Clinics that own our isokinetic dynamometer keep asking how to test and train backs on it. I'd like you to design a trunk flexion and extension module: it holds the patient from the pelvis down and lets the trunk bend against the dynamometer. The machine should go from 15° back to 95° forward, and the therapist must be able to limit that for each patient. Patients are 1.40 to 1.90 m tall, up to 150 kg, and up to 500 mm across the hips. Many have bad backs, so nobody should have to climb more than 100 mm to get on.

The dynamometer gives 678 N m at up to 120°/s, with peaks of 1,400 N m when it brakes. Its shaft is 40 mm with two 12 x 8 keys, stands out 60 mm, and can be set anywhere from 600 to 900 mm above the floor. There are two M10 threads 40 mm apart in its base, and a stop loop and an interlock contact you can use. Clinics share it between attachments, so one therapist has to roll the module up, connect it without tools and roll it away again. Keep it under 200 kg. Docked, it gets 1.8 x 1.2 m of floor, not counting the room the patient bends into. It lives indoors on 230 V, 150 W at most, IP21, and has to pass IEC 60601-1.

We'll build about 60 a year, and I want the works cost under €9,000, so don't spend money on tooling or on anything the clinic already owns. We have the usual equipment maker's shop: machining, sheet and tube work, welding, coating, woodwork, upholstery and some printing. Castings, mouldings, forgings, extrusions, plating, springs and circuit boards come from suppliers we know.

The designer's answer:

## What 678 N m does to a patient

At its lowest the back pad stands about 290 mm above the trunk axis, so full torque puts 678 / 0.29 = 2.3 kN on back or chest. If the patient pulls forward, the pelvis pad (65 mm below the axis) and the thigh pads (about 440 mm below) hold him. The thighs take 2.3 × 355 / 375 = 2.2 kN, and the pelvis 2.3 + 2.2 = 4.5 kN. Bent level and pushing up, a 150 kg patient loads his feet with 1.5 + 2.3 = 3.8 kN.

## Standing, with the drive behind

| Question | Options | Decision |
|---|---|---|
| Posture | lying; standing | Standing. A 1.90 m patient lying down is longer than the 1.8 m of floor. |
| Drive | own motor; dynamometer on the trunk axis; chain; rods | Rods. A motor would need 678 × 2.1 rad/s = 1.4 kW, which the clinic already owns. A tall patient's hips stand above the shaft's 900 mm limit. A chain has slack at each reversal. |
| Fitting height | move the axis; move the feet | Feet. The axis stays tied to the drive. |
| Foot lift | scissors below; actuator behind | Behind. Scissors would have to fold into the 77 mm left under the plate. |

The trunk axis is fixed at 1,172 mm. A column leaning back 12° carries it, and a cross shaft behind the column, 800 mm high, meets the dynamometer.

## A parallelogram that nears its dead point

Cranks of 145 mm on yoke and cross shaft are joined by two 552 mm couplers, so the angles match 1:1. The hard place is 15° extension, where crank and coupler are only 27.6° apart. The lever there is 145 × sin 27.6° = 67 mm, and each coupler carries 678 / 0.067 / 2 = 5.1 kN, or 10.5 kN at the braking peak. The M16 rod ends are rated 23.2 kN.

The lower balls overhang the shaft's bearings by 145 mm. That is 735 N m in a 40 mm shaft: 117 MPa, and 242 MPa at the peak. So the shaft is 42CrMo4. Fatigue at its pin holes and in the rod ends has to be worked out. One end of each coupler has a fine thread, so a turn changes its length by 0.5 mm and both can be set to pull alike.

## Pivots that need no boring in line

The yoke's side plates stand 672 mm apart. Fixed bearings would need both housings bored in one setting across a wide welded frame. Sealed spherical roller bearings, 40 x 80 x 28, swivel instead, so each housing is bored by itself and shims take up the width. The cost aim decides this.

The price is flexibility. The bearings take no moment, and each coupler pulls 50 mm inboard of its bearing, so 5.1 kN × 50 mm = 255 N m twists the yoke's foot. Hence a closed 60 x 40 x 3 arch in S355, with capped feet.

## Lifting the patient

The carriage runs on two aluminium rails with four polymer-lined blocks, 240 mm apart. With the feet ahead of the actuator and the column's lean, each block sees about 2 kN, and up to about 3.5 kN when the thigh pads take 2.2 kN, of its 7.4 kN. The bought actuator moves 6 kN over 300 mm at 5 mm/s and locks itself to 12 kN.

## Holding legs, pelvis and back

- Thigh and shin pads slide in sockets in 15 mm steps. A sprung bolt locks them, since a friction clamp would depend on how hard it was tightened. At 2.2 kN its 8 mm nose sees 44 MPa of shear, and 90 at the braking peak.
- The knee slide moves on a square post in 25 mm steps, with a gas spring to carry it.
- The pelvis pad moves 100 mm on a Tr16 x 4 screw, which holds without a lock.
- The back pad's mast slides 200 mm. A spring keeps it dragging when its clamp is undone, but with 105 N at a guessed friction against 98 N of weight, so a stronger one has to be worked out.

## Limits set on the strapped patient

A sector on the cross shaft runs in a closed case and ends on polyurethane blocks, then steel. Two 8 mm pins shorten the range. Flexion has nine holes, from 27.5° to 87.5°. A pin sees 678 / 0.131 = 5.2 kN in double shear, 51 MPa, or 106 at the peak; its bending has yet to be worked out. A table of settings would miss chest depth and pad positions, so the flexion pin is set with the patient strapped in.

## Docking within 3.4 mm

The tail rolls onto a pin and post on a bar bolted to the dynamometer's base. With a plain 12 mm shank on the post's hand screw, play in slot and bush lets the coupling wander 0.15 / 41 × 700 = 2.6 mm. A double disc-pack coupling takes 150 × tan 1.3° = 3.4 mm, and its discs have no backlash. It slides over the shaft and is held by a hand screw.

## Pieces and how they are made

At 60 a year, no mould or die pays.

| Pieces | Material | Process and what it asks |
|---|---|---|
| Legs, tail strut | S235 tube | sawn, welded; straight cuts |
| Arm frame, post, sockets, mast | S355 tube | sawn, welded |
| Column walls | S235, 3 mm | laser, bent; all holes in the flat |
| Yoke sides, cranks | S355, 12 mm | laser; reamed for pins |
| Arch | S355 tube | bent at 120 mm radius |
| Pivot housings | S235 | turned, welded, then bored |
| Cross shaft; input hub | 42CrMo4; S355 | ground; turned |
| Column covers | aluminium 5052, 1.5 mm | laser, some bent |
| Heel cups, switch box | PA12 | nylon powder printing |
| Cushions | plywood, foam, vinyl cloth | routed, stretched |
| Tilt bearings | acetal | milled |

Actuator, rails, bearings, rod ends, coupling, gas spring, buckles, sensors and medical power supply are bought.

## Cables and interlocks

The supply and relay board sit in a box on the tail. Seven cables enter the column through one split grommet. Nothing electric is on the yoke or pads, so no cable follows the trunk. The lift needs its rocker held, the trunk upright and the flexion pin drawn. It stops 40 mm before the pads behind the knees reach the pelvis pad. The dynamometer needs that pin seated, the dock found and the parking pin drawn. The flexion pin's rest presses the same switch, so it also runs with the range left open; how to tell the two apart has to be worked out.

## Assembly and service

Weldments are coated first. Then come legs, cross shaft, stop case, tail and castors; rails, actuator and carriage; leg pads; arm frame and pelvis slide; yoke and couplers; electrics and covers; mast, upper pads and belt. The relay board is reached through a hatch in the box's roof.

## Check against the brief

| Target | Verdict |
|---|---|
| 678 N m, 1,400 peak, 120°/s | To be tested. Coupling rated 690 and 1,400. |
| 15° back to 95° forward | Met by the machine. Missed for many patients: at 95° the chest bar hangs about 200 mm below the axis on a chest 170 mm deep, and lower by whatever a chest is deeper; at 1.40 m the thigh pads' tops stand 269 - 50 = 219 mm below it. So a chest over 189 mm deep meets them first. The two grips stand upright on the bar, since a handle ahead of it would hang some 80 mm lower still. A raised mast leans the back rearward, so the trunk also ends short of 95°, and the extension pin must stand at 7.5° from 50 mm of mast and at 0° from 120. Flatter pads, or another place for them, and a steeper mast have to be worked out; how far patients then bend has to be tested. |
| Limits for each patient | Met, in 7.5° steps, with flexion from 27.5° up; missed below that, and for extension from 120 mm of mast, where its pin already stands in the last hole; more holes have to be worked out for both |
| 1.40 to 1.90 m | Soles 792 to 1,085 mm below the axis; an axis at 0.57 of height, just above the hip joints, needs 798 to 1,083. To be tested, with shoes; at 1.90 m only 1,085 - 1,083 = 2 mm is left for their soles, so tall patients must take them off. |
| 150 kg | To be tested; 3.8 kN, or 6.3 at the braking peak, on an actuator that holds 12 |
| Hips 500 mm | Met, 594 mm clear at the pivots and about 550 between the couplers |
| Step 100 mm | Met, 87 mm |
| Floor 1.8 x 1.2 m | Met, 1.70 x 1.08 m with lift and knee slide lowest, pads and levers out and castors turned out |
| 200 kg | To be weighed; its pieces add up to about 172 kg |
| One person, no tools | Dock and coupling: met, with hand screws. Missed at the two levelling feet, whose lock nuts and stems take a spanner before it rolls. Feet and locks that turn by hand must replace them; what then keeps them from working loose has to be worked out. Rolling by one person: to be tested. |
| Shaft and base threads | Met, with the shaft set to 800 mm |
| 230 V, 150 W | Met; the lift draws 24 V × 4 A = 96 W, and the supply loses 12 |
| IP21, IEC 60601-1 | To be tested |
| €9,000 | Not costed. Served by the borrowed drive, swivelling bearings, and laser and tube work without tooling. |

Trade-offs I accept:

- The flexion pin must be set again after every move of the lift.
- Docking uses 2.6 of the coupling's 3.4 mm, which leaves little for frame sag and a badly set shaft height. Hence the plain shank on the post's screw: an M12 thread in the bush could be 0.3 mm thinner, which would make 0.3 / 41 × 700 = 5.1 mm. The bush's own thread has play too, so the wander must be measured, and sag and height error worked out against the 0.8 mm left.
- The yoke has no counterweight. Undocked, only the parking pin holds it. An interlock must keep the pin in until the coupling is on the dynamometer's shaft, and the coupling on until the pin is back. Pin and coupling are almost half a metre apart, and what links them has to be worked out. The model below has neither this interlock, nor the contact strip that the next point asks for, nor the room that short patients need to bend, nor levelling feet that turn by hand, nor a way to tell the flexion pin's rest from its stops, and all five hold up its release.
- The footplate has no skirt, and its carriage leaves 50 mm for toes at its lowest. A contact strip under the edges of both must stop the lift on its way down. How its cable follows the carriage, and how far it must give until the lift stands, have to be worked out.
- On shorter patients the thigh pads stand nearer the pelvis pad, so full torque would load them beyond 2.2 kN. The dynamometer's limit must be set lower for them: at 1.40 m, with the pads 269 mm below the axis, to 678 × 204 / 375 = 369 N m. Whether that is enough has to be asked of the clinics; if not, the pads' hold must bear 2.3 × 355 / 204 = 4.0 kN. A scale on the column, read at a pointer on the knee slide, shows it for each height of the pads, in steps of 50 N m down to 300. Its numbers are printed.

design.py (build123d, millimetres) builds the pieces and their assembly, and ends with product, the parts list, where each made piece names the folder of its shop programs. Part 1 of 7:

FILE: design.py
"""Trunk flexion and extension module for an isokinetic dynamometer. x: the user's left, y: rearward, z: up; the origin lies on the floor under the trunk axis."""

import math

from build123d import *


def sin(angle):
    return math.sin(math.radians(angle))


def cos(angle):
    return math.cos(math.radians(angle))


def tan(angle):
    return math.tan(math.radians(angle))


CLEAR = {3: 3.4, 4: 4.5, 5: 5.5, 6: 6.6, 8: 9, 10: 11, 12: 13, 16: 17.5}  # clearance holes, ISO 273
LEAD_IN = 0.5
RIVET_HOLE, RIVET_HEAD, SEALED_HEAD = 7, 1, 2  # M5 rivet nuts: the covers sit on their heads

# The column leans back. Its own axes: x across, v rearward from its front face, w up along it.
LEAN = 12
PIVOT_V, PIVOT_W = -212, 1128  # the trunk axis
COLUMN_Y, COLUMN_Z = -(PIVOT_V * cos(LEAN) + PIVOT_W * sin(LEAN)), 25


def on_floor(v, w):
    """y and z of a place on the column."""
    return COLUMN_Y + v * cos(LEAN) + w * sin(LEAN), COLUMN_Z + w * cos(LEAN) - v * sin(LEAN)


def on_column(y, z):
    """v and w of a place above the floor."""
    return (y - COLUMN_Y) * cos(LEAN) - (z - COLUMN_Z) * sin(LEAN), (y - COLUMN_Y) * sin(LEAN) + (z - COLUMN_Z) * cos(LEAN)


def column_face(v, z):
    """y of a face of the column, at that height."""
    return COLUMN_Y + (v + (z - COLUMN_Z) * sin(LEAN)) / cos(LEAN)


PIVOT_Z = on_floor(PIVOT_V, PIVOT_W)[1]
EXTENSION, FLEXION = 15, 95
HOST_TORQUE = 678  # N m

# Column
COLUMN_X, COLUMN_DEEP, COLUMN_T, COLUMN_TOP = 170, 205, 3, 1088
COLUMN_IN = COLUMN_X - COLUMN_T
FRONT_LIP_X, REAR_LIP_X = 137, 115
FRONT_FOOT_W, REAR_FOOT_W = 22, 63
FLOOR_W, FLOOR_T, FLOOR_V = 70, 3, 14
BULKHEAD_W, BULKHEAD_T, BULKHEAD_WINDOW_X, BULKHEAD_WINDOW_V = 884, 3, 95, (25, 172)
TONGUE_X, TONGUE_DROP, TONGUE_SCREW_X, TONGUE_SCREW_DROP = 112, 36, 80, 22
RIB_T, RIB_DEEP = 8, 35
COVER_T, COVER_R = 1.5, 2
FRONT_COVER_X, FRONT_COVER_V, FRONT_COVER_W = 118, -55, (36, BULKHEAD_W)
SEAT_HOUSING_X, SEAT_HOUSING_DEEP, SEAT_HOUSING_W = 131.5, 108, (890, 1176.5)
TOP_COVER_X, TOP_SCREW_X = 135, 110
REAR_COVER_X, REAR_SCREW_X = 165, 145
LOWER_COVER_W, LOWER_SCREWS_W = (262, 743), (285, 500, 720)
UPPER_COVER_W, UPPER_SCREWS_W = 953, (972, 1070)
COLUMN_GROMMET, COLUMN_GROMMET_HOLE, GROMMET_HOLE, GROMMET_ROOM, TAIL_GROMMET_HOLE, CABLE_SLIT = (55, 310), 25, 20, 30, 12, 8
COLUMN_CABLES = {"motor": (0, -6.2, 6), "stop": (-6, -3, 4.5), "rocker": (6, -3, 4.5), "park": (-2.2, 0.5, 3), "knee": (2.2, 0.5, 3), "pin": (-6, 3.5, 3), "upright": (-3, 6.5, 3)}  # place in that grommet, and diameter
CLIP_V, CLIPS_W, TAIL_CLIP_X, TAIL_CLIPS_Y, CLIP_MID = 150, (480, 610, 740), 80, (560, 660), 5.5
CLIP_LANE, SHELF_CLIP_X, SHELF_CLIPS_V, FINGER_CLIP_W = 4.6, 110, (20, 100), 810
SCALE_X, SCALE_W, SCALE_LONG, SCALE_WIDE, SCALE_T, SCALE_STEP, TICK = 151, 220, 580, 24, 1, 10, 0.3
TORQUE_W, THIGH_LEVER, SLIDE_POINTER = 620, 375, (12, 6)  # the thigh pads stand that lever below the pelvis pad; the scale is read at the pointer's lower edge

# Base
LEG_X, LEG_WIDE, LEG_HIGH, LEG_WALL, LEG_Z = 378.5, 65, 50, 2, 125
LEG_FRONT, LEG_LONG, CAP_T = -307, 589, 3
CASTOR_IN, FOOT_IN, DOCK_FOOT_IN = 46, 29, 44  # from the ends of their tubes
WHEEL_D, WHEEL_WIDE, WHEEL_TRAIL, FORK_WIDE, FORK_T, FORK_DROP = 100, 25, 52, 38, 2.5, 15
NUT_PLATE, CASTOR_PLATE = (58, 43, 12), (208, 70, 6)
BEAM_Y, BEAM_WIDE, BEAM_HIGH, BEAM_WALL, BEAM_LONG, BEAM_SLOPE = 195, 180, 50, 2, 222, 18
BEAM_Z = LEG_Z + LEG_HIGH + BEAM_HIGH / 2
FLANGE_T, FLANGE_LOW, FLANGE_FOOT, FLANGE_RIM = 8, 47, 190, 4
LEG_BOLTS = [(125, 90), (170, 90), (130, 145), (180, 145), (145, 200), (192, 200)]  # y, z
TAIL_X, TAIL_Z, TAIL_DEEP, TAIL_T, TAIL_END = 110, 200, 40, 3, 945
TAIL_PLATE_T, TAIL_PLATE_W, TAIL_BOLT_X, TAIL_BOLTS_W = 6, (135, 260), 143, (155, 240)
TAIL_CASTOR_Y, CASTOR_BOSS_D = 750, 40
STRUT, STRUT_WALL, STRUT_LEAN, STRUT_FOOT_Y, STRUT_PIN, STRUT_OVER = 50, 2, 31, 805, 610, 25
STRUT_FOOT, STRUT_BOLT_X, STRUT_SLOT, STRUT_HOLE = (150, 100, 6), 55, 6, 12.5
STRUT_Z = TAIL_Z + STRUT_FOOT[2]
STRUT_TOP = on_column(STRUT_FOOT_Y - STRUT_PIN * sin(STRUT_LEAN), STRUT_Z + STRUT_PIN * cos(STRUT_LEAN))
STRUT_CHEEK_T, STRUT_CHEEK_W = 5, (752, 815)
DOCK, DOCK_WALL, DOCK_Z, DOCK_LONG, DOCK_TURN = 50, 2, 52, 520, 19
DOCK_POST_AT, DOCK_POST_D, DOCK_POST_S, DOCK_PIN_S = (140, 882), 32, 135, 262
DOCK_PIN_AT = (DOCK_POST_AT[0] - (DOCK_PIN_S - DOCK_POST_S) * cos(DOCK_TURN), DOCK_POST_AT[1] + (DOCK_PIN_S - DOCK_POST_S) * sin(DOCK_TURN))
DOCK_PIN_D, DOCK_TIP_D, DOCK_TIP, DOCK_LUG_T, DOCK_LUG_R = 25, 16, 19, 8, 22
DOCK_GAP, DOCK_BUSH_D, DOCK_BUSH_PITCH, DOCK_BUSH_TOP = 3, 20, 1.5, 8  # the tail rolls in clear of post and pin; the bush is then run down on the post
DOCK_SLOT, DOCK_BUSH_BORE = 16.2, 12.1  # they leave the docked module 0.2 degrees of yaw, or 2.5 at the coupling
DOCK_STEMS = (DOCK_FOOT_IN, DOCK_LONG - DOCK_FOOT_IN)
DOCK_ACCESS, DOCK_FLARE = 18, 10
HOST_HOLES_S = (410, 450)  # bolts into the host's base

# Footplate lift
LIFT_DOWN, LIFT_UP = 100, 200  # soles 790 to 1,085 under the trunk axis: users of 1.40 to 1.90 m; at its lowest the carriage leaves 50 for toes
RAIL_V, RAIL_MID, RAIL_BAR, RAIL_BAR_LONG = 70, 415, (30, 8), 680  # the rails run 30 past the blocks at both ends
BLOCKS_W = (245, 485)
CHEEK_T, CHEEK_DEEP, GUSSET_V = 8, 27, -80
CHEEK_X = COLUMN_IN - RAIL_BAR[1] - 30 - CHEEK_T  # its inner face
TIE, TIE_W, HORN_R = (30, 20), 653, 12
POINTER_W, POINTER_HIGH, POINTER_X, POINTER_V, POINTER_T = 570, 22, 148, (-3.5, 36), 1.5  # the scale is read at its lower edge
ACTUATOR_V, ACTUATOR_W, PIN_LAND, LIFT_BAR_DEEP = 45, 95, 12, 45
LIFT_PIN_W, CHEEK_TOP = ACTUATOR_W + 470 + LIFT_DOWN, TIE_W + HORN_R
PLATE_Z, PLATE_T, PLATE_X, PLATE_FRONT, PLATE_REAR, MAT_T = 175, 8, 224, -272, 50, 2
PLATE_BAR, PLATE_BARS_Y, PLATE_SCREW_X = (30, 8), (-235, -145), 95
PLATE_NOTCHES = [(-182, 182, 2), (-134, 134, -56), (-25, 25, -106), (118, 134, -84), (-134, -118, -84)]  # sides and front edge: column, cover, post, cheeks
CUP_AT, CUP_R, CUP_WALL, CUP_HIGH, CUP_SCREWS = (178, -43), 43, 8, 42, (40, 140)
BUMPER_AT = (200, -185)
CARRIAGE_TUBE, CARRIAGE_TUBE_WALL, CARRIAGE_TUBE_Y = (60, 20), 3, -89
POST, POST_WALL, POST_V, POST_CAP_T, VENT = 40, 4, -83, 8, 8  # drawn precision tube, EN 10305
POST_W = ((PLATE_Z - COLUMN_Z + POST_V * sin(LEAN)) / cos(LEAN), TIE_W - TIE[1] / 2 - POST_CAP_T)

# Popliteal slide
SLEEVE, SLEEVE_WALL, SLEEVE_W = 50, 2, (321, 515)
LINER_LONG, LINER_RIM, LINER_PLAY = 30, 3, 0.3
INDEX_W, INDEX_STEP, INDEX_DOWN, INDEX_UP, INDEX_HOLE = 468, 25, 25, 125, 8.5  # kneecaps 423 to 570 above the soles
KNEE_SENSOR_W, KNEE_SENSOR_ROOM, FINGER_WIDE = SLEEVE_W[1] + 210, 20, 30  # it sees the sleeve, and stops the lift 40 before the popliteal pads reach the seat pad
KNEE_SENSOR_GAP, SENSOR_LONG = 2.5, 45  # it is sure of steel within 3.2 and blind beyond 4.9, and the bare post passes at 7.5
KNEE_SENSOR_V = POST_V + SLEEVE / 2 + KNEE_SENSOR_GAP
POST_STOP = (25, 15, 5)  # one on each side, under the liner's rim
# A gas spring of 100 to 125 N carries the slide, which weighs 72 N along the post bare and 155 N with both leg units, and damps it.
GAS_BOSS_D, GAS_BOSS_LONG, GAS_FOOT_W, GAS_FITTED = 16, 12, 175, 257
BOSS_D, BOSS_LONG = 32, 24
BACK_T, BACK_X, BACK_HIGH = 8, 215, 90
BACK_V = POST_V - SLEEVE / 2 - BACK_T
BACK_RIB_T, BACK_RIB_DEEP = 6, 35
POPLITEAL_AT = (138, 622)
SOCKET, SOCKET_WALL, SOCKET_LONG, SOCKETS_Z = 35, 3, 270, (680, 585)  # seamless precision tube, EN 10305-1, like the stems
SOCKETS_Y = [column_face(BACK_V, z) for z in SOCKETS_Z]

# Thigh and tibial units: y rearward along the stem, z toward the cushions
UNITS_OUT, UNIT_TRAVEL, UNIT_STEP = (30, 15), 120, 15
UNITS_Y = [y - SOCKET_LONG - out for y, out in zip(SOCKETS_Y, UNITS_OUT)]
STEM, STEM_WALL, STEM_LONG, STEM_NOSE, STEM_SPIGOT = 28, 5, 230, 10, 4
LOCK_Y, LOCK_D, LOCK_PLAY, LOCK_NOSE_D, LOCK_LIFT, LOCK_HOLE, LOCK_PIN = 165, 14, 0.1, 8, 3.5, 8.5, 4
LOCK_SPRING_D, LOCK_SPRING_WIRE, LOCK_SPRING_COILS, LOCK_SPRING_FITTED, LOCK_SPRING_FREE = 14, 1.5, 11, 40, 60
BAR_T, BAR_R, BAR_BEND_Z, BAR_TILT, BAR_MID, BAR_HIGH, BAR_X, BAR_FOOT_X, BAR_LOW = 10, 12, 27, 10, 28, 50, 165, 38, -26
KNEE_X, KNEE_PLATE_T = 157, 2.5
CLAMP_T, CLAMP_IN, CLAMP_HIGH, CLAMP_NOSE_R, CLAMP_SCREW = 3, 6.8, 44, 18, (28, 12)
LEVER_Y, LEVER_T, LEVER_THROW, LEVER_REST, LEVER_LEAN, LEVER_OPEN = -105, 6, 14, 20, 8, 60
BLADE, BLADE_LONG, GRIP_D, GRIP_FROM = 18, 112, 30, 34
TOGGLE_T, TOGGLE_EYE_R, TOGGLE_PIN, PIVOT_PIN = 3, 8, 6, 8
DRAW_Y, DRAW_HIGH, DRAW_HOLE, DRAW_TAIL, DRAW_TAIL_HOLE = -45, 14, 15.5, 8, 10.5
THROW_AT, THROWN_AT = [(-LEVER_THROW * cos(turn), -LEVER_THROW * sin(turn)) for turn in (LEVER_REST, LEVER_REST + LEVER_OPEN)]
TOGGLE_LONG = math.dist(THROW_AT, (DRAW_Y - LEVER_Y, 0))
DRAW_STROKE = LEVER_Y + THROWN_AT[0] + math.sqrt(TOGGLE_LONG ** 2 - THROWN_AT[1] ** 2) - DRAW_Y

# Upholstery: length, height, thickness, edge radius, screws
BOARD_T, VINYL_T, WELT_HIGH, WELT_OUT = 12, 1, 6, 1.5
SEAM_R, SEAM_OUT = 1.5, 0.8
PADS = {
    "knee": (172, 100, 68, 8, [(-52, 0), (48, -26), (48, 26)]),
    "popliteal": (194, 140, 85, 8, [(-52, 0), (52, 0)]),
    "spacer": (150, 126, 22, 8, []),
    "seat": (280, 246, 75, 8, [(x, y) for x in (-90, 90) for y in (-65, 65)]),
    "scapular": (564, 112, 76, 12, [(x, y) for x in (-180, 180) for y in (-24, 24)]),
    "chest": (268, 84, 62, 12, [(-95, 0), (95, 0)]),
}
TEE_HOLE = 7.7
SPACER_AT = (-192, 632)

# Arm frame and trunk pivots
ARM_X, ARM_WIDE, ARM_HIGH, ARM_WALL, CROSS_V = 375, 40, 80, 3, 34
ARM_TOP = PIVOT_W + ARM_HIGH / 2
MITRE_T, MITRE_WINDOW = 6, 28  # a plate in each corner of the arm frame, flush with the tubes
MITRE_BACK = MITRE_T / 2 / cos(45)
LUG_T, LUG_SHIM, LUG_BOLTS = 12, (30, 90, 1), [(v, w) for v in (35, 165) for w in (1000, 1060)]
LUG_X = COLUMN_IN - LUG_SHIM[2] - LUG_T
TOP_T, TOP_CABLE_X = 8, 115
HOUSING_X, HOUSING_D, HOUSING_LONG, HOUSING_LIP, LIP_BORE = 350, 100, 48, 4, 72
BEARING_BORE, BEARING_D, BEARING_WIDE, BEARING_RIM = 40, 80, 28, 52  # sealed 22208, one a side: it swivels 0.5 degrees and more, so housings and yoke need no boring in line
END_CAP_T, END_CAP_CIRCLE, END_WASHER_T = 4, 90, 3
STUB_FLANGE_D, STUB_FLANGE_T, STUB_PILOT, STUB_CIRCLE, STUB_SHIM = 78, 8, 48, 63, 1
PARK_AT, PARK_BORE, PARK_CABLE_V = (PIVOT_V + 142, ARM_TOP + BOSS_D / 2), 9.5, -40
SWITCH_X, SWITCH_WIDE, SWITCH_V, SWITCH_HIGH, SWITCH_WALL, SWITCH_PLATE_T = 222, 94, (14, 110), 56, 3, 4
SWITCH_SCREWS, STOP_X, ROCKER_X = [(x, v) for x in (-40, 40) for v in (66, 103)], -20, 22
NUT_STRIP, HOOK_V, BELT_SCREW_W = (44, 16, 6), CROSS_V - 7, 1150
BELT_X, BELT_SLOPE, BELT_LONG, BELT_SHORT, BELT_PAD = 203, 4.5, 725, 15, (50, 430, 12)
BELT_BACK = 650  # let out through the buckle, the belt reaches 1,400

# Seat slide
SEAT_BACK, SEAT_OUT = 80, 20  # the pad's face stands 29 to 129 behind the trunk axis
SEAT_W, SEAT_V, SEAT_PLATE = 1064, -84, (220, 170, 4)
ROD_D, ROD_X, ROD_W, ROD_BUSH = 20, 75, 1050, (23, 20)
GUIDE_WIDE, GUIDE_HIGH, GUIDE_V, GUIDE_HOLES = 50, 48, (4, 54), [(x, v) for x in (-18, 18) for v in (12, 46)]
BRIDGE_V, BRIDGE_T, COLLAR_D = GUIDE_V[1] + SEAT_OUT, 12, 22
NUT_FLANGE, NUT_BODY, NUT_CIRCLE, LEAD = (48, 12), (28, 35), 38, 4  # Tr16 x 4, ISO 2904
THRUST_V, THRUST_X, THRUST_HIGH, THRUST_SCREWS_X, THRUST_SCREWS_IN, THRUST_BORE = (172, 202), 35, 50, 22, 8, 18
WHEEL_V, WHEEL_PIN_V = THRUST_V[1] + 3.3, 233

# Parallelogram and cross shaft
CRANK, CRANK_T, CRANK_EYE_R, CRANK_PIN = 145, 12, 27, 16
SIDE_X, SIDE_HUB_R = 336, 48
LOW_CRANK_X, HUB_D, HUB_X = 250, 60, 154
SHAFT_PLATE_T, SHAFT_PLATE_X, SHAFT_W, SHAFT_PLATE_HIGH, PILLOW_X, PILLOW_H, PILLOW_BOLTS = 8, (-165, 165), 848, 206, 135, 49.2, 137
SHAFT_V = COLUMN_DEEP + SHAFT_PLATE_T + PILLOW_H
SHAFT_Y, SHAFT_Z = on_floor(SHAFT_V, SHAFT_W)
SHAFT_D, SHAFT_PLAY, SHAFT_EDGE, SHAFT_X, INPUT_X = 40, 0.04, 0.4, (-246, 266), -398
CROSS_PIN, CROSS_PIN_LONG, CROSS_PINS_X = 12, 60, (222, -222)  # coiled spring pins: they stay tight as the torque reverses, and take up the drilled holes' offset
KEY_WIDE, KEY_HIGH, KEY_LONG, KEY_SEAT, KEY_RISE, KEY_PLAY, KEY_X = 12, 8, 100, 5, 3.3, 0.05, -342.5  # two keys, DIN 6885
# The coupling to the host is stiff in torsion and has no backlash; its two disc packs bend 1.3 degrees each, and so take up 3.4 of offset.
ADAPTER_D, ADAPTER_X, ADAPTER_LONG, ADAPTER_SCREW, STAR_THREAD, ADAPTER_BACK = 62, -328, 65, 20, 16, 62  # drawn back for docking, then slid 60 over the host's 40 mm keyed shaft
DISC_D, DISC_BORE, DISC_T, DISC_GAP, DISC_CIRCLE, DISC_FLANGE_T, DISCS_APART = 128, 74, 3, 8, 105, 10, 150
DISC_BUSH_D, DISC_TUBE_D, HOST_HUB_LONG, HOST_LEAD_IN = 16, 82, 70, 4
BALL_WIDE, SPACER_D, SPACER_LONG = 21, 22, 7.5
COUPLER_D, COUPLER_BACK = 32, 42
UPPER_BALL = (SIDE_X - SPACER_LONG - BALL_WIDE / 2, -CRANK, PIVOT_Z)
LOWER_BALL = (LOW_CRANK_X + CRANK_T + SPACER_LONG + BALL_WIDE / 2, SHAFT_Y - CRANK, SHAFT_Z)
COUPLER_LONG = math.dist(UPPER_BALL, LOWER_BALL) - 2 * COUPLER_BACK
FINE_PITCH = 1.5  # of the lower rod ends: a turn of a coupler changes its length by 0.5, so that both pull alike

# Range stops, in a closed case on the column's right wall. Its own axes: from the cross shaft, x along the middle of the sector's sweep.
SECTOR_T, SECTOR_R, SECTOR_HALF, SECTOR_HUB_R = 10, 145, 28, 40
CASE_T, CASE_RING_T, CASE_R, CASE_TURN, CASE_PLAY = 3, 12, 160, 200, 2
CASE_BOLT_R, CASE_BOLT_TURNS, CASE_LOBE_R = 162, (-60, -10, 40), 11
BUFFER, BUFFER_R, BUFFER_WALL = (50, 20, 10), 105, 10  # each gives 2, or 0.8 degrees; then the sector lands on the ring's steel
SWEEP, SWEEP_MID = (FLEXION + EXTENSION) / 2, (FLEXION - EXTENSION) / 2
# Two pins shorten the range to the user's, as on the host itself; each bears 5 kN in double shear.
# Flexion: it is set on the strapped user, so that his height, his chest and the pads all count. With the pin in its rest he bends by himself
# until 150 are left between chest restraint and thigh pads. The pin then goes in the first hole ahead of the sector, at most 7.5 degrees on, which leaves 65.
# The host runs only with this pin seated; the lift only with it drawn and the trunk upright. So it is set anew after every move of the lift.
# Extension: raising the mast leans the back rearward, so the pin stands at -7.5 from 50 of mast, and at 0 from 120.
RANGE_PIN_D, RANGE_PIN_R, RANGE_HOLE, RANGE_PIN_OUT = 8, 135, 8.5, 15
FLEXION_STOPS, EXTENSION_STOPS = [27.5 + 7.5 * k for k in range(9)], (-7.5, 0)
FLEXION_SET, EXTENSION_SET = 87.5, -7.5
PIN_REST, PIN_KNOB = (142, 44), (20, 22)  # the rest lies behind the flexion buffer, and leaves the whole range
PIN_GROMMET, PIN_GROMMET_HOLE = (125, 690), 10  # from here the flexion pin's lead doesn't reach the extension holes
UPRIGHT_R, UPRIGHT_TURN, UPRIGHT_GAP, UPRIGHT_ROOM = 130, -44, 1.5, 16  # a sensor sees the sector from full extension to 8 degrees of flexion

# Yoke. Its own axes: x across, n rearward, a up along the mast, from the trunk axis.
YOKE_LEAN = 40
ARCH_WIDE, ARCH_DEEP, ARCH_WALL, ARCH_N, ARCH_FOOT, ARCH_LEG, ARCH_R, ARCH_SLOPE = 60, 40, 3, 79, 95, 145, 120, 100
ARCH_VENT = 4
ARCH_X = SIDE_X - ARCH_DEEP / 2
ARCH_TOP = ARCH_FOOT + ARCH_LEG + ARCH_R + ARCH_SLOPE * sin(45)
ARCH_FLAT = ARCH_X - ARCH_R - ARCH_SLOPE * cos(45)
DOUBLER = (220, 50, 3)
MAST, MAST_WALL, MAST_A, MAST_DOWN, MAST_UP = 40, 5, (170, 520), 15, 185
STOP_SCREW, STOP_LONG, STOP_HEAD = 8, 10, (13, 5)
GIB, GIB_SEAT, GIB_SCREW_IN, GIB_SCREW_N = (25, 5), 0.3, 40, 6  # the gibs' corners seat in the channel's fillets, behind its lips
CHANNEL, CHANNEL_WALL, CHANNEL_SLOT, CHANNEL_A = (60, 40), 4, 41, (336, 506)
CHANNEL_REAR = ARCH_N - ARCH_WIDE / 2
MAST_N = CHANNEL_REAR - CHANNEL[1] + CHANNEL_WALL + GIB_SEAT + GIB[0] - MAST / 2
SHOE_D, SHOE_STEM, SHOE_LONG, SHOE_BORE, BARREL_D, BARREL_OUT, BARREL_GAP = 20, 12.5, 69, 20.5, 28, 3, 1
BARREL_IN = CHANNEL_REAR - MAST_N - MAST / 2 - BARREL_GAP
DRAG_SPRING_D, DRAG_SPRING_WIRE, DRAG_SPRING_COILS, DRAG_SPRING_FITTED, DRAG_SPRING_FREE = 19.5, 3, 8, 40, 51
CLAMP_BOSS, CLAMP_ROD, CLAMP_OUT, CLAMP_BEND, CLAMP_R, CLAMP_ARM, CLAMP_TURN = (22, 22), 10, 42, 70, 22, 80, 55
CLAMP_THREAD, KNOB_THREAD = 32, 14
SCAPULA_N, SCAPULA_A = -62, 340

# Scapular and chest restraint: y and z from the scapular shaft
PAD_NOD, PAD_TILT = 2, 15
WEB_T, WEB_FLARE, WEB_ROOT, WEB_TIP = 8, 30, 90, 62
TILT_STOP_T, TILT_STOP_R, NOSE, STRIKE = 12, 35, 30, (40, 90, 3)
SCAPULA_D, SCAPULA_WALL, SCAPULA_HUB_D, HUB_SCREW_X = 32, 3, 42, 26
CROSSBAR, CROSSBAR_WALL, CROSSBAR_X = (50, 75), 2, (55, 310)  # drawn precision tube, EN 10305
TILT_BLOCK_LONG, TILT_BLOCK_PITCH, TILT_BLOCK_PLAY, TILT_BLOCK_SCREW_Z, ACCESS_HOLE = 35, 45, 1, 26, 12
STRAP_LUG, TONGUE_Y, ANCHOR_PITCH, TONGUE_T, TONGUE_EYE = (45, 66, 10), -59, 24, 2.5, 12
WEBBING, WEBBING_T, BUCKLE_Y, BUCKLE_BAR_R = 50, 1.5, -140, 3
FOLD_AT, FOLD_R, STRAP_END, STRAP_SWING = 23, 1.5, 235, 13
CHEST_Y, CHEST_VEE, CHEST_BAR, CHEST_WALL, CHEST_X, CHEST_PAD_S = -353, 8, (20, 50), 2, 295, 150
CHEST_SLEEVE = 12
EAR_T, EAR_Y, KEEPER_Y = 8, (-314, -256), -280
CHEST_CAP_HIGH = 42
KEEPER_T, KEEPER_HEEL, KEEPER_WIDE, KEEPER_SLOT, KEEPER_BAR = 3, 14, (44, 66), (30, 36), 12  # from its screws, toward the webbing
BELT_KEEPER_T, BELT_SLOT = 8, 8  # the belt pulls 1.85 kN out of its plane at the host's full torque: 135 MPa
JOG, JOG_R, LAP, STITCH, THREAD_D = 12, 10, 54, 40, 0.8  # each webbing end turns round its keeper's bar and is sewn back on itself
GRIP_POST, GRIP_X, CHEST_GRIP = (16, 12, 120), 200, (28, 102, 22)  # ahead of the shoulders, clear of the face; the grips begin above the cushions

# Electrics box
BOX_LOW, BOX_REAR, BOX_EAVE, BOX_SLOPE, BOX_RIDGE_Y = 173, 520, 365, 27, 288
BOX_SCREWS, BOX_SCREW_Z = (290, 480), 183
BOX_WALL_Z, BOX_NOTCH = 208, 32  # the front wall ends over the tail's weld, and has a notch for the cables
BOX_SEAL_WIDE, BOX_SEAL_T = 12, 8  # squeezed to 5.5 against the column
HATCH, HATCH_T, HATCH_RIM, HATCH_SCREW_IN = (216, 236), 5, 25, 10  # the leads are connected, and the fuses changed, through it
GASKET_WIDE, GASKET_T = 8, 3  # squeezed to 2, the height of the rivet nuts' heads
SUPPLY_AT, BOARD_AT, BOARD, BOARD_HOLE_IN, STANDOFF = (-50, 372), (55, 385), (90, 110, 1.6), 5, 10
INLET_AT, HOST_SOCKET_AT, TAIL_GROMMET = (-50, 305), (55, 285), (70, 485)
EARTHS_AT, BOX_EARTH_AT = [(-20, 485), (20, 505)], (5, 300)
TERMINAL_Y, REAR_TERMINALS = 46, {"supply": -30, "park": -19, "sensor": -10, "pin": 3, "host": 20}
TERMINALS_X = REAR_TERMINALS | {"motor": -30, "knee": -17.5, "stop": -3, "rocker": 12, "upright": 24.5}
FUSE_PEG = (-10.25, 32)
SENSOR_Z, SENSOR_GAP = 174, 3
GUARD_T, GUARD_OUT, GUARD_Y = 8, 12.5, (898, 940)  # it stands 1.5 prouder than the dock sensor, and turns the post aside

LOW = (Align.CENTER, Align.CENTER, Align.MIN)
HIGH = (Align.CENTER, Align.CENTER, Align.MAX)
X, Y, Z = Vector(1, 0, 0), Vector(0, 1, 0), Vector(0, 0, 1)
SIDES = (1, -1)  # left, right


def at(point, way, across=None):
    """A place whose z points along way, and whose x along across."""
    return Plane(origin=point, x_dir=across, z_dir=way).location


def drill(point, way, d, depth):
    """A hole from point, along way."""
    with Locations(at(point, way)):
        Cylinder(d / 2, depth, align=LOW, mode=Mode.SUBTRACT)


def holes(points, d):
    with Locations(*points):
        Circle(d / 2, mode=Mode.SUBTRACT)


def span(x0, x1, y0, y1, radius=0, mode=Mode.ADD):
    """A rectangle between its edges."""
    with Locations(((x0 + x1) / 2, (y0 + y1) / 2)):
        if radius:
            RectangleRounded(abs(x1 - x0), abs(y1 - y0), radius, mode=mode)
        else:
            Rectangle(abs(x1 - x0), abs(y1 - y0), mode=mode)


def block(x0, x1, y0, y1, z0, z1, mode=Mode.ADD):
    """A box between its faces."""
    with Locations(((x0 + x1) / 2, (y0 + y1) / 2, (z0 + z1) / 2)):
        Box(abs(x1 - x0), abs(y1 - y0), abs(z1 - z0), mode=mode)


def taper(a, ra, b, rb):
    """Two round ends and the tangents between them."""
    way, lean = math.degrees(math.atan2(b[1] - a[1], b[0] - a[0])), math.degrees(math.acos((ra - rb) / math.dist(a, b)))
    Polygon(*[(c[0] + r * cos(way + s * lean), c[1] + r * sin(way + s * lean)) for c, r, s in ((a, ra, -1), (b, rb, -1), (b, rb, 1), (a, ra, 1))], align=None)
    for centre, radius in ((a, ra), (b, rb)):
        with Locations(centre):
            Circle(radius)


def tube_corner(wall):
    return min(1.5 * wall, 6)


def box_section(wide, high, wall):
    with BuildSketch() as section:
        RectangleRounded(wide, high, tube_corner(wall))
        RectangleRounded(wide - 2 * wall, high - 2 * wall, tube_corner(wall) - wall, mode=Mode.SUBTRACT)
    return section.sketch


def mitre(z, across=0, up=0, keep=Keep.BOTTOM):
    """A saw cut through the axis at z, which moves by the angle across along x and by the angle up along y."""
    split(bisect_by=Plane(origin=(0, 0, z), z_dir=(-tan(across), -tan(up), 1)), keep=keep)


def folded(points, thickness, radius):
    """The section of a bent sheet whose middle runs through the points."""
    with BuildSketch() as section:
        with BuildLine():
            FilletPolyline(*points, radius=radius + thickness / 2)
        trace(line_width=thickness)
    return section.sketch


def turned(points):
    """Half the section of a turned piece, as radius and z."""
    with BuildSketch(Plane.XZ) as section:
        Polygon(*points, align=None)
    return section.sketch


def ring(d, bore, z0, z1, edge=LEAD_IN):
    """Half the section of a sleeve with broken edges."""
    r, b = d / 2, bore / 2
    inside = [(b + edge, z1), (b, z1 - edge), (b, z0 + edge), (b + edge, z0)] if bore else [(0, z1), (0, z0)]
    return turned([(r - edge, z0), (r, z0 + edge), (r, z1 - edge), (r - edge, z1), *inside])


def around(circle, count, start=45):
    return [(circle / 2 * cos(start + k * 360 / count), circle / 2 * sin(start + k * 360 / count)) for k in range(count)]


def grid(xs, ys):
    return [(x, y) for x in xs for y in ys]


def both(x):
    return (x, -x)


# ---------------------------------------------------------------- base


def make_leg():
    with BuildPart() as leg:
        extrude(box_section(LEG_WIDE, LEG_HIGH, LEG_WALL), LEG_LONG)
        for z in (CASTOR_IN, LEG_LONG - FOOT_IN):
            drill((0, LEG_HIGH / 2, z), -Y, CLEAR[12], LEG_WALL)
    return leg.part


def make_leg_cap():
    with BuildPart() as cap:
        with BuildSketch():
            RectangleRounded(LEG_WIDE, LEG_HIGH, tube_corner(LEG_WALL))
        extrude(amount=CAP_T)
    return cap.part


def make_nut_plate():
    with BuildPart() as plate:
        with BuildSketch():
            RectangleRounded(*NUT_PLATE[:2], 3)
            holes([(0, 0)], 12)
        extrude(amount=NUT_PLATE[2])
    return plate.part


def make_cross_beam():
    with BuildPart() as beam:
        extrude(box_section(BEAM_WIDE, BEAM_HIGH, BEAM_WALL), BEAM_LONG + BEAM_HIGH)
        mitre(BEAM_LONG, up=-BEAM_SLOPE)
    return beam.part


def make_beam_cap():
    with BuildPart() as cap:
        with BuildSketch():
            RectangleRounded(BEAM_WIDE, BEAM_HIGH + 1, tube_corner(BEAM_WALL))
        extrude(amount=CAP_T)
    return cap.part


def make_leg_flange():
    front, rear, top = BEAM_Y - BEAM_WIDE / 2 - FLANGE_RIM, BEAM_Y + BEAM_WIDE / 2 + FLANGE_RIM, BEAM_Z + BEAM_HIGH / 2 + FLANGE_RIM
    with BuildPart() as flange:
        with BuildSketch() as outline:
            Polygon((front, FLANGE_LOW), (FLANGE_FOOT, FLANGE_LOW), (FLANGE_FOOT + 15, LEG_Z + 15), (rear, top - BEAM_HIGH - 2 * FLANGE_RIM), (rear, top), (front, top), align=None)
            fillet(outline.vertices(), 4)
            holes(LEG_BOLTS, 8)
        extrude(amount=FLANGE_T)
    return flange.part


def tail_start(z):
    """Where the tail meets its end plate, at that height."""
    return column_face(COLUMN_DEEP + TAIL_PLATE_T, z)


SUPPLY_SCREWS = [(SUPPLY_AT[0] + x, SUPPLY_AT[1] + y) for x, y in grid(both(38.5), both(58.5))]
BOARD_HOLES = grid(both(BOARD[0] / 2 - BOARD_HOLE_IN), both(BOARD[1] / 2 - BOARD_HOLE_IN))
BOARD_POSTS = [(BOARD_AT[0] + x, BOARD_AT[1] + y) for x, y in BOARD_HOLES]


def make_tail():
    """z = 0 is its top."""
    x, start, zone = TAIL_X - TAIL_T / 2, tail_start(TAIL_Z), 2 * TAIL_T
    with BuildPart() as tail:
        extrude(Plane.XZ.offset(-TAIL_END) * folded([(-x, -TAIL_DEEP), (-x, -TAIL_T / 2), (x, -TAIL_T / 2), (x, -TAIL_DEEP)], TAIL_T, TAIL_T), TAIL_END, dir=-Y)
        with BuildSketch(Plane.YZ):
            Polygon((-1, 1), (start, 1), (start, -zone), (tail_start(TAIL_Z - zone - 2), -zone - 2), (tail_start(TAIL_Z - TAIL_DEEP - 1), -TAIL_DEEP - 1), (-1, -TAIL_DEEP - 1), align=None)
            Polygon((TAIL_END, -TAIL_DEEP + 10), (TAIL_END - 10, -TAIL_DEEP), (TAIL_END, -TAIL_DEEP), align=None)
            with Locations(*[(y, BOX_SCREW_Z - TAIL_Z) for y in BOX_SCREWS]):
                Circle(RIVET_HOLE / 2)
        extrude(amount=TAIL_X, both=True, mode=Mode.SUBTRACT)
        for points, d in ((SUPPLY_SCREWS, CLEAR[3]), (BOARD_POSTS, 3), (EARTHS_AT, 4), ([TAIL_GROMMET], TAIL_GROMMET_HOLE), (grid(both(STRUT_BOLT_X), [STRUT_FOOT_Y]), CLEAR[10])):
            for point in points:
                drill((*point, 0), -Z, d, TAIL_T)
        with BuildSketch():  # the docking pin runs into this mouth
            (x, y), r = DOCK_PIN_AT, DOCK_SLOT / 2
            half = [(r, y), (r, TAIL_END - DOCK_FLARE), (r + DOCK_FLARE, TAIL_END)]
            Polygon(*[(x + a, b) for a, b in half], *[(x - a, b) for a, b in reversed(half)], align=None)
            with Locations(DOCK_PIN_AT):
                Circle(r)
        extrude(amount=-TAIL_T, mode=Mode.SUBTRACT)
        drill((TAIL_X, DOCK_POST_AT[1], SENSOR_Z - TAIL_Z), -X, 12.5, TAIL_T)
    return tail.part


def make_tail_plate():
    with BuildPart() as plate:
        with BuildSketch():
            span(-REAR_COVER_X, REAR_COVER_X, *TAIL_PLATE_W, 6)
            span(-TAIL_X + 10, TAIL_X - 10, TAIL_PLATE_W[0] + 22, TAIL_PLATE_W[0] + 70, 10, Mode.SUBTRACT)
            holes(grid(both(TAIL_BOLT_X), TAIL_BOLTS_W), CLEAR[10])
        extrude(amount=TAIL_PLATE_T)
    return plate.part


def make_castor_plate():
    with BuildPart() as plate:
        with BuildSketch():
            RectangleRounded(*CASTOR_PLATE[:2], 6)
        extrude(amount=CASTOR_PLATE[2])
    return plate.part


CASTOR_BOSS_LONG = TAIL_Z - TAIL_T - CASTOR_PLATE[2] - LEG_Z


def make_castor_boss():
    with BuildPart() as boss:
        Cylinder(CASTOR_BOSS_D / 2, CASTOR_BOSS_LONG, align=LOW)
        drill((0, 0, 0), Z, 12, 30)
    return boss.part


def make_strut():
    with BuildPart() as strut:
        extrude(Pos(0, 0, -STRUT) * box_section(STRUT, STRUT, STRUT_WALL), STRUT + STRUT_PIN + STRUT_OVER)
        mitre(0, up=-STRUT_LEAN, keep=Keep.TOP)
        drill((STRUT / 2, 0, STRUT_PIN), -X, STRUT_HOLE, STRUT)
    return strut.part


def make_strut_foot():
    with BuildPart() as foot:
        with BuildSketch():
            RectangleRounded(*STRUT_FOOT[:2], 8)
            with Locations(*grid(both(STRUT_BOLT_X), [0])):
                SlotCenterToCenter(STRUT_SLOT, CLEAR[10], rotation=90, mode=Mode.SUBTRACT)
        extrude(amount=STRUT_FOOT[2])
    return foot.part


def make_strut_cheek():
    root, (v, w) = COLUMN_DEEP + SHAFT_PLATE_T, STRUT_TOP
    with BuildPart() as cheek:
        with BuildSketch():
            Polygon((root, STRUT_CHEEK_W[0]), (v, w - 20), (v, w + 20), (root, STRUT_CHEEK_W[1]), align=None)
            with Locations(STRUT_TOP):
                Circle(20)
            holes([STRUT_TOP], STRUT_HOLE)
        extrude(amount=STRUT_CHEEK_T)
    return cheek.part


def make_docking_bar():
    with BuildPart() as bar:
        extrude(box_section(DOCK, DOCK, DOCK_WALL), DOCK_LONG)
        for z in DOCK_STEMS:
            drill((0, -DOCK / 2, z), Y, CLEAR[12], DOCK_WALL)
        drill((0, DOCK / 2, DOCK_PIN_S), -Y, CLEAR[10], DOCK_WALL)
        drill((0, -DOCK / 2, DOCK_PIN_S), Y, DOCK_ACCESS, DOCK_WALL)
        for z in HOST_HOLES_S:
            drill((DOCK / 2, 0, z), -X, DOCK_ACCESS, DOCK_WALL)
            drill((-DOCK / 2, 0, z), X, CLEAR[10], DOCK_WALL)
    return bar.part


DOCK_POST_LONG = TAIL_Z - DOCK_LUG_T - DOCK_GAP - DOCK_Z - DOCK
DOCK_PIN_LONG = TAIL_Z - TAIL_T - DOCK_GAP - DOCK_Z - DOCK


def make_docking_post():
    with BuildPart() as post:
        Cylinder(DOCK_POST_D / 2, DOCK_POST_LONG, align=LOW)
        drill((0, 0, DOCK_POST_LONG), -Z, 12, 26)
    return post.part


def make_docking_pin():
    r, tip, top = DOCK_PIN_D / 2, DOCK_TIP_D / 2, DOCK_PIN_LONG + DOCK_TIP
    with BuildPart() as pin:
        revolve(turned([(0, 0), (r - LEAD_IN, 0), (r, LEAD_IN), (r, DOCK_PIN_LONG - LEAD_IN), (r - LEAD_IN, DOCK_PIN_LONG), (tip, DOCK_PIN_LONG), (tip, top - 6), (tip - 3, top), (0, top)]), Axis.Z)
        drill((0, 0, 0), Z, 10, 20)
    return pin.part


def make_docking_lug():
    with BuildPart() as lug:
        with BuildSketch():
            Circle(DOCK_LUG_R)
            span(TAIL_X - DOCK_POST_AT[0], 0, -DOCK_LUG_R, DOCK_LUG_R)
            holes([(0, 0)], DOCK_BUSH_D)
        extrude(amount=DOCK_LUG_T)
    return lug.part


def make_sensor_guard():
    front, rear = GUARD_Y
    with BuildPart() as guard:
        with BuildSketch():
            Polygon((0, front), (GUARD_OUT, front), (GUARD_OUT, front + 8), (1, rear), (0, rear), align=None)
        extrude(amount=GUARD_T)
    return guard.part


# ---------------------------------------------------------------- column

RAIL_SCREWS_W = [RAIL_MID + 60 * (k - 5.5) for k in range(12)]
PILLOW_BOLTS_W = [SHAFT_W + s * PILLOW_BOLTS / 2 for s in SIDES]
CASE_BOLTS_AT = [(SHAFT_V + CASE_BOLT_R * cos(CASE_TURN + turn), SHAFT_W + CASE_BOLT_R * sin(CASE_TURN + turn)) for turn in CASE_BOLT_TURNS]
UPRIGHT_AT = (SHAFT_V + UPRIGHT_R * cos(CASE_TURN + UPRIGHT_TURN), SHAFT_W + UPRIGHT_R * sin(CASE_TURN + UPRIGHT_TURN))


def make_column_side_left():
    half, zone = COLUMN_T / 2, 2 * COLUMN_T + 2
    with BuildPart() as side:
        extrude(folded([(FRONT_LIP_X, half), (COLUMN_X - half, half), (COLUMN_X - half, COLUMN_DEEP - half), (REAR_LIP_X, COLUMN_DEEP - half)], COLUMN_T, COLUMN_T), COLUMN_TOP, dir=Z)
        with BuildSketch(Plane.YZ):  # the foot is cut level with the floor
            Polygon((-1, -1), (COLUMN_DEEP + 1, -1), (COLUMN_DEEP + 1, REAR_FOOT_W), (COLUMN_DEEP - zone, REAR_FOOT_W), (zone, FRONT_FOOT_W), (-1, FRONT_FOOT_W), align=None)
            with Locations(*LUG_BOLTS):
                Circle(CLEAR[10] / 2)
            with Locations(*[on_column(*point) for point in LEG_BOLTS]):
                Circle(CLEAR[8] / 2)
        extrude(amount=COLUMN_X, mode=Mode.SUBTRACT)
        for x, ws, d in ((TAIL_BOLT_X, TAIL_BOLTS_W, CLEAR[10]), (PILLOW_X, PILLOW_BOLTS_W, CLEAR[16]), (REAR_SCREW_X, LOWER_SCREWS_W + UPPER_SCREWS_W, RIVET_HOLE)):
            for w in ws:
                drill((x, COLUMN_DEEP, w), -Y, d, COLUMN_T)
    return side.part


def make_column_side_right():
    with BuildPart() as side:
        mirror(make_column_side_left(), Plane.YZ)
        for point in CASE_BOLTS_AT:
            drill((-COLUMN_X, *point), X, CLEAR[10], COLUMN_T)
        drill((-COLUMN_X, *UPRIGHT_AT), X, 12, COLUMN_T)  # M12 x 1
        drill((-COLUMN_X, *PIN_GROMMET), X, PIN_GROMMET_HOLE, COLUMN_T)
    return side.part


def make_shelf(thickness):
    """A plate across the column, its top at z = 0, whose turned-down tongue carries the front cover."""
    front, rear, nook = FRONT_COVER_V + COVER_T + RIVET_HEAD, COLUMN_DEEP - COLUMN_T, 5
    with BuildPart() as shelf:
        extrude(Plane.YZ * folded([(front + thickness / 2, -TONGUE_DROP), (front + thickness / 2, -thickness / 2), (FLOOR_V, -thickness / 2)], thickness, thickness), TONGUE_X, both=True)
        with BuildSketch():
            half = [(COLUMN_IN, FLOOR_V), (COLUMN_IN, rear - nook), (COLUMN_IN - nook, rear)]
            Polygon(*half, *[(-x, v) for x, v in reversed(half)], align=None)
        extrude(amount=-thickness)
        for x in both(TONGUE_SCREW_X):
            drill((x, front, -TONGUE_SCREW_DROP), Y, RIVET_HOLE, thickness)
    return shelf.part


def make_column_floor():
    with BuildPart() as floor:
        add(make_shelf(FLOOR_T))
        with BuildSketch():
            span(-25.5, 25.5, ACTUATOR_V - RIB_T / 2 - 0.25, ACTUATOR_V + RIB_T / 2 + 0.25)
        extrude(amount=-FLOOR_T, mode=Mode.SUBTRACT)
    return floor.part


def make_bulkhead():
    """The finger under its tongue carries the knee sensor."""
    front, sensor = FRONT_COVER_V + COVER_T + RIVET_HEAD, KNEE_SENSOR_W - BULKHEAD_W
    with BuildPart() as bulkhead:
        add(make_shelf(BULKHEAD_T))
        with BuildSketch():
            span(-BULKHEAD_WINDOW_X, BULKHEAD_WINDOW_X, *BULKHEAD_WINDOW_V, 12)
        extrude(amount=-BULKHEAD_T, mode=Mode.SUBTRACT)
        block(-FINGER_WIDE / 2, FINGER_WIDE / 2, front, front + BULKHEAD_T, sensor - FINGER_WIDE / 2, -TONGUE_DROP)
        drill((0, front, sensor), Y, 12, BULKHEAD_T)  # M12 x 1
    return bulkhead.part


def make_actuator_rib():
    top = FLOOR_W - FLOOR_T
    with BuildPart() as rib:
        with BuildSketch():
            half = [(40, top - RIB_DEEP), (COLUMN_IN, top - RIB_DEEP + 15), (COLUMN_IN, top), (25, top), (25, ACTUATOR_W), (15, ACTUATOR_W + PIN_LAND + 1.5)]
            Polygon(*half, *[(-x, w) for x, w in reversed(half)], align=None)
            holes([(0, ACTUATOR_W)], LINEAR_ACTUATOR_PIN)
        extrude(amount=RIB_T)
    return rib.part


def make_rail_bar():
    with BuildPart() as bar:
        Box(*RAIL_BAR, RAIL_BAR_LONG)
        for w in RAIL_SCREWS_W:
            drill((0, RAIL_BAR[1] / 2, w - RAIL_MID), -Y, 5, RAIL_BAR[1])
    return bar.part


def make_shaft_plate():
    with BuildPart() as plate:
        with BuildSketch():
            span(*SHAFT_PLATE_X, SHAFT_W - SHAFT_PLATE_HIGH / 2, SHAFT_W + SHAFT_PLATE_HIGH / 2, 6)
            holes(grid(both(PILLOW_X), PILLOW_BOLTS_W), CLEAR[16])
        extrude(amount=SHAFT_PLATE_T)
    return plate.part


def make_front_cover():
    x, v = FRONT_COVER_X - COVER_T / 2, FRONT_COVER_V + COVER_T / 2
    with BuildPart() as cover:
        extrude(Pos(0, 0, FRONT_COVER_W[0]) * folded([(-x, 5), (-x, v), (x, v), (x, 5)], COVER_T, COVER_R), FRONT_COVER_W[1] - FRONT_COVER_W[0], dir=Z)
        for x, w in grid(both(TONGUE_SCREW_X), (FLOOR_W, BULKHEAD_W)):
            drill((x, FRONT_COVER_V, w - TONGUE_SCREW_DROP), Y, CLEAR[5], COVER_T)
        drill((0, FRONT_COVER_V, KNEE_SENSOR_W), Y, KNEE_SENSOR_ROOM, COVER_T)
    return cover.part


TOP_COVER_W, REAR_COVER_V = ARM_TOP + RIVET_HEAD, COLUMN_DEEP + RIVET_HEAD

def make_seat_housing():
    """It rides on the seat plate: its sides run into the column under the cross tube, and its lid over the top cover."""
    x, v, rear, (low, top) = SEAT_HOUSING_X - COVER_T / 2, SEAT_V + COVER_T / 2, SEAT_V + SEAT_HOUSING_DEEP, SEAT_HOUSING_W
    eave, lid = COLUMN_TOP - TOP_T - 2, top - COVER_T / 2  # the sides end under the top plate
    with BuildPart() as housing:
        extrude(Pos(0, 0, low) * folded([(-x, rear), (-x, v), (x, v), (x, rear)], COVER_T, COVER_R), eave - low, dir=Z)
        extrude(Plane.YZ * folded([(v, eave), (v, lid), (rear, lid)], COVER_T, COVER_R), SEAT_HOUSING_X - 6, both=True)
        for x in both(ROD_X):
            drill((x, SEAT_V, ROD_W), Y, ROD_D + 2, COVER_T)
        for x, w in PADS["seat"][4]:
            drill((x, SEAT_V, SEAT_W + w), Y, CLEAR[6], COVER_T)
    return housing.part


def make_top_cover():
    """z = 0 is its underside."""
    x, start = TOP_COVER_X - COVER_T / 2, CROSS_V + ARM_WIDE / 2 + 2
    with BuildPart() as cover:
        skirt = COLUMN_TOP - TOP_COVER_W + 0.5
        extrude(Plane.XZ.offset(-REAR_COVER_V) * folded([(-x, skirt), (-x, COVER_T / 2), (x, COVER_T / 2), (x, skirt)], COVER_T, COVER_R), REAR_COVER_V - start, dir=-Y)
        block(-SEAT_HOUSING_X, SEAT_HOUSING_X, CROSS_V - ARM_WIDE / 2, start, 0, COVER_T)
        for x in both(TOP_SCREW_X):
            drill((x, CROSS_V, 0), Z, CLEAR[5], COVER_T)
    return cover.part


def make_lower_rear_cover():
    with BuildPart() as cover:
        with BuildSketch():
            span(-REAR_COVER_X, REAR_COVER_X, *LOWER_COVER_W, 4)
            holes(grid(both(REAR_SCREW_X), LOWER_SCREWS_W), CLEAR[5])
            holes([COLUMN_GROMMET], COLUMN_GROMMET_HOLE)
            span(COLUMN_GROMMET[0] - CABLE_SLIT / 2, COLUMN_GROMMET[0] + CABLE_SLIT / 2, LOWER_COVER_W[0], COLUMN_GROMMET[1], mode=Mode.SUBTRACT)  # the cables slip out here
        extrude(amount=COVER_T)
    return cover.part


def make_upper_rear_cover():
    with BuildPart() as cover:
        with BuildSketch():
            span(-REAR_COVER_X, REAR_COVER_X, UPPER_COVER_W, COLUMN_TOP, 4)
            span(-TOP_COVER_X, TOP_COVER_X, UPPER_COVER_W, TOP_COVER_W + COVER_T, 4)
            holes(grid(both(REAR_SCREW_X), UPPER_SCREWS_W), CLEAR[5])
            holes([(0, ROD_W)], 32)
        extrude(amount=COVER_T)
    return cover.part


SCALE_TICKS = [(k * SCALE_STEP, 16 if k % 5 == 0 else 10) for k in range(SCALE_LONG // SCALE_STEP + 1)]


def make_height_scale():
    with BuildPart() as scale:
        with BuildSketch():
            span(-SCALE_WIDE / 2, SCALE_WIDE / 2, -SCALE_STEP, SCALE_LONG + SCALE_STEP, 2)
        extrude(amount=SCALE_T)
        with BuildSketch(Plane.XY.offset(SCALE_T)):
            for y, long in SCALE_TICKS:
                span(2 - SCALE_WIDE / 2, 2 - SCALE_WIDE / 2 + long, y - TICK / 2, y + TICK / 2)
        extrude(amount=-TICK, mode=Mode.SUBTRACT)
    return scale.part


TORQUE_TICKS = [THIGH_LEVER * (1 - torque / HOST_TORQUE) / cos(LEAN) for torque in (HOST_TORQUE, *range(650, 299, -50))]


def make_torque_scale():
    """It shows the torque that loads the thigh pads with 2.2 kN, at each of their heights: the host's full torque at y = 0, then 650 to 300 N m."""
    with BuildPart() as scale:
        with BuildSketch():
            span(-SCALE_WIDE / 2, SCALE_WIDE / 2, -SCALE_STEP, TORQUE_TICKS[-1] + SCALE_STEP, 2)
        extrude(amount=SCALE_T)
        with BuildSketch(Plane.XY.offset(SCALE_T)):
            for y in TORQUE_TICKS:
                span(2 - SCALE_WIDE / 2, 18 - SCALE_WIDE / 2, y - TICK / 2, y + TICK / 2)
        extrude(amount=-TICK, mode=Mode.SUBTRACT)
    return scale.part


# ---------------------------------------------------------------- footplate lift

BLOCK_HOLES = grid(both(16), both(18))
BLOCK_SCREWS = [(RAIL_V + v, w + along) for w in BLOCKS_W for v, along in BLOCK_HOLES]


def make_carriage_cheek():
    """Its gusset, above the footplate, takes the user's weight; its horn holds the top of the post."""
    front, rear, low, nose, keel, horn = ACTUATOR_V - 25, RAIL_V + 25, FLOOR_W + LIFT_DOWN + 5, PLATE_BARS_Y[0] - 20, PLATE_Z - CHEEK_DEEP, TIE_W - HORN_R
    with BuildPart() as cheek:
        with BuildSketch():
            Polygon(on_column(nose, PLATE_Z), on_column(nose, PLATE_Z - 14), on_column(-160, keel), on_column(-20, keel), (FLOOR_V - 2, low), (rear, low), (rear, BLOCKS_W[1] + 35),
                    (RAIL_V - 10, BLOCKS_W[1] + 75), (RAIL_V - 10, CHEEK_TOP), (POST_V, CHEEK_TOP), (POST_V, horn), (0, horn), (front, horn - 30),
                    (front, 320), (-35, 250), on_column(column_face(GUSSET_V, PLATE_Z), PLATE_Z), align=None)
            with Locations((POST_V, TIE_W)):
                Circle(HORN_R)
            holes([(POST_V, TIE_W)], CLEAR[10])
            holes(BLOCK_SCREWS, CLEAR[5])
            span(front + 18, rear - 18, BLOCKS_W[0] + 50, BLOCKS_W[1] - 45, 15, Mode.SUBTRACT)
        extrude(amount=CHEEK_T)
    return cheek.part


def make_scale_pointer():
    x = CHEEK_X + CHEEK_T + POINTER_T / 2
    with BuildPart() as pointer:
        extrude(folded([(x, POINTER_V[1]), (x, POINTER_V[0]), (POINTER_X, POINTER_V[0])], POINTER_T, POINTER_T), POINTER_HIGH, dir=Z)
    return pointer.part


def make_lift_bar():
    """Its ends are dropped, so that only its middle rises through the bulkhead."""
    under = LIFT_PIN_W - PIN_LAND
    with BuildPart() as bar:
        with BuildSketch():
            half = [(35, under), (85, CHEEK_TOP - LIFT_BAR_DEEP + 10), (CHEEK_X, CHEEK_TOP - LIFT_BAR_DEEP + 10), (CHEEK_X, CHEEK_TOP), (90, CHEEK_TOP), (35, under + LIFT_BAR_DEEP)]
            Polygon(*half, *[(-x, w) for x, w in reversed(half)], align=None)
            holes([(0, LIFT_PIN_W)], LINEAR_ACTUATOR_PIN)
        extrude(amount=RIB_T)
    return bar.part


def make_carriage_tube():
    with BuildPart() as tube:
        extrude(box_section(*CARRIAGE_TUBE, CARRIAGE_TUBE_WALL), CHEEK_X, both=True)
        drill((0, CARRIAGE_TUBE[1] / 2, 0), -Y, VENT, CARRIAGE_TUBE[1])
    return tube.part


def make_plate_bar():
    with BuildPart() as bar:
        Box(*PLATE_BAR, 2 * CHEEK_X)
        for z in both(PLATE_SCREW_X):
            drill((0, PLATE_BAR[1] / 2, z), -Y, 6, PLATE_BAR[1])
    return bar.part


INDEX_HOLES_W = range(INDEX_W - INDEX_DOWN, INDEX_W + INDEX_UP + 1, INDEX_STEP)
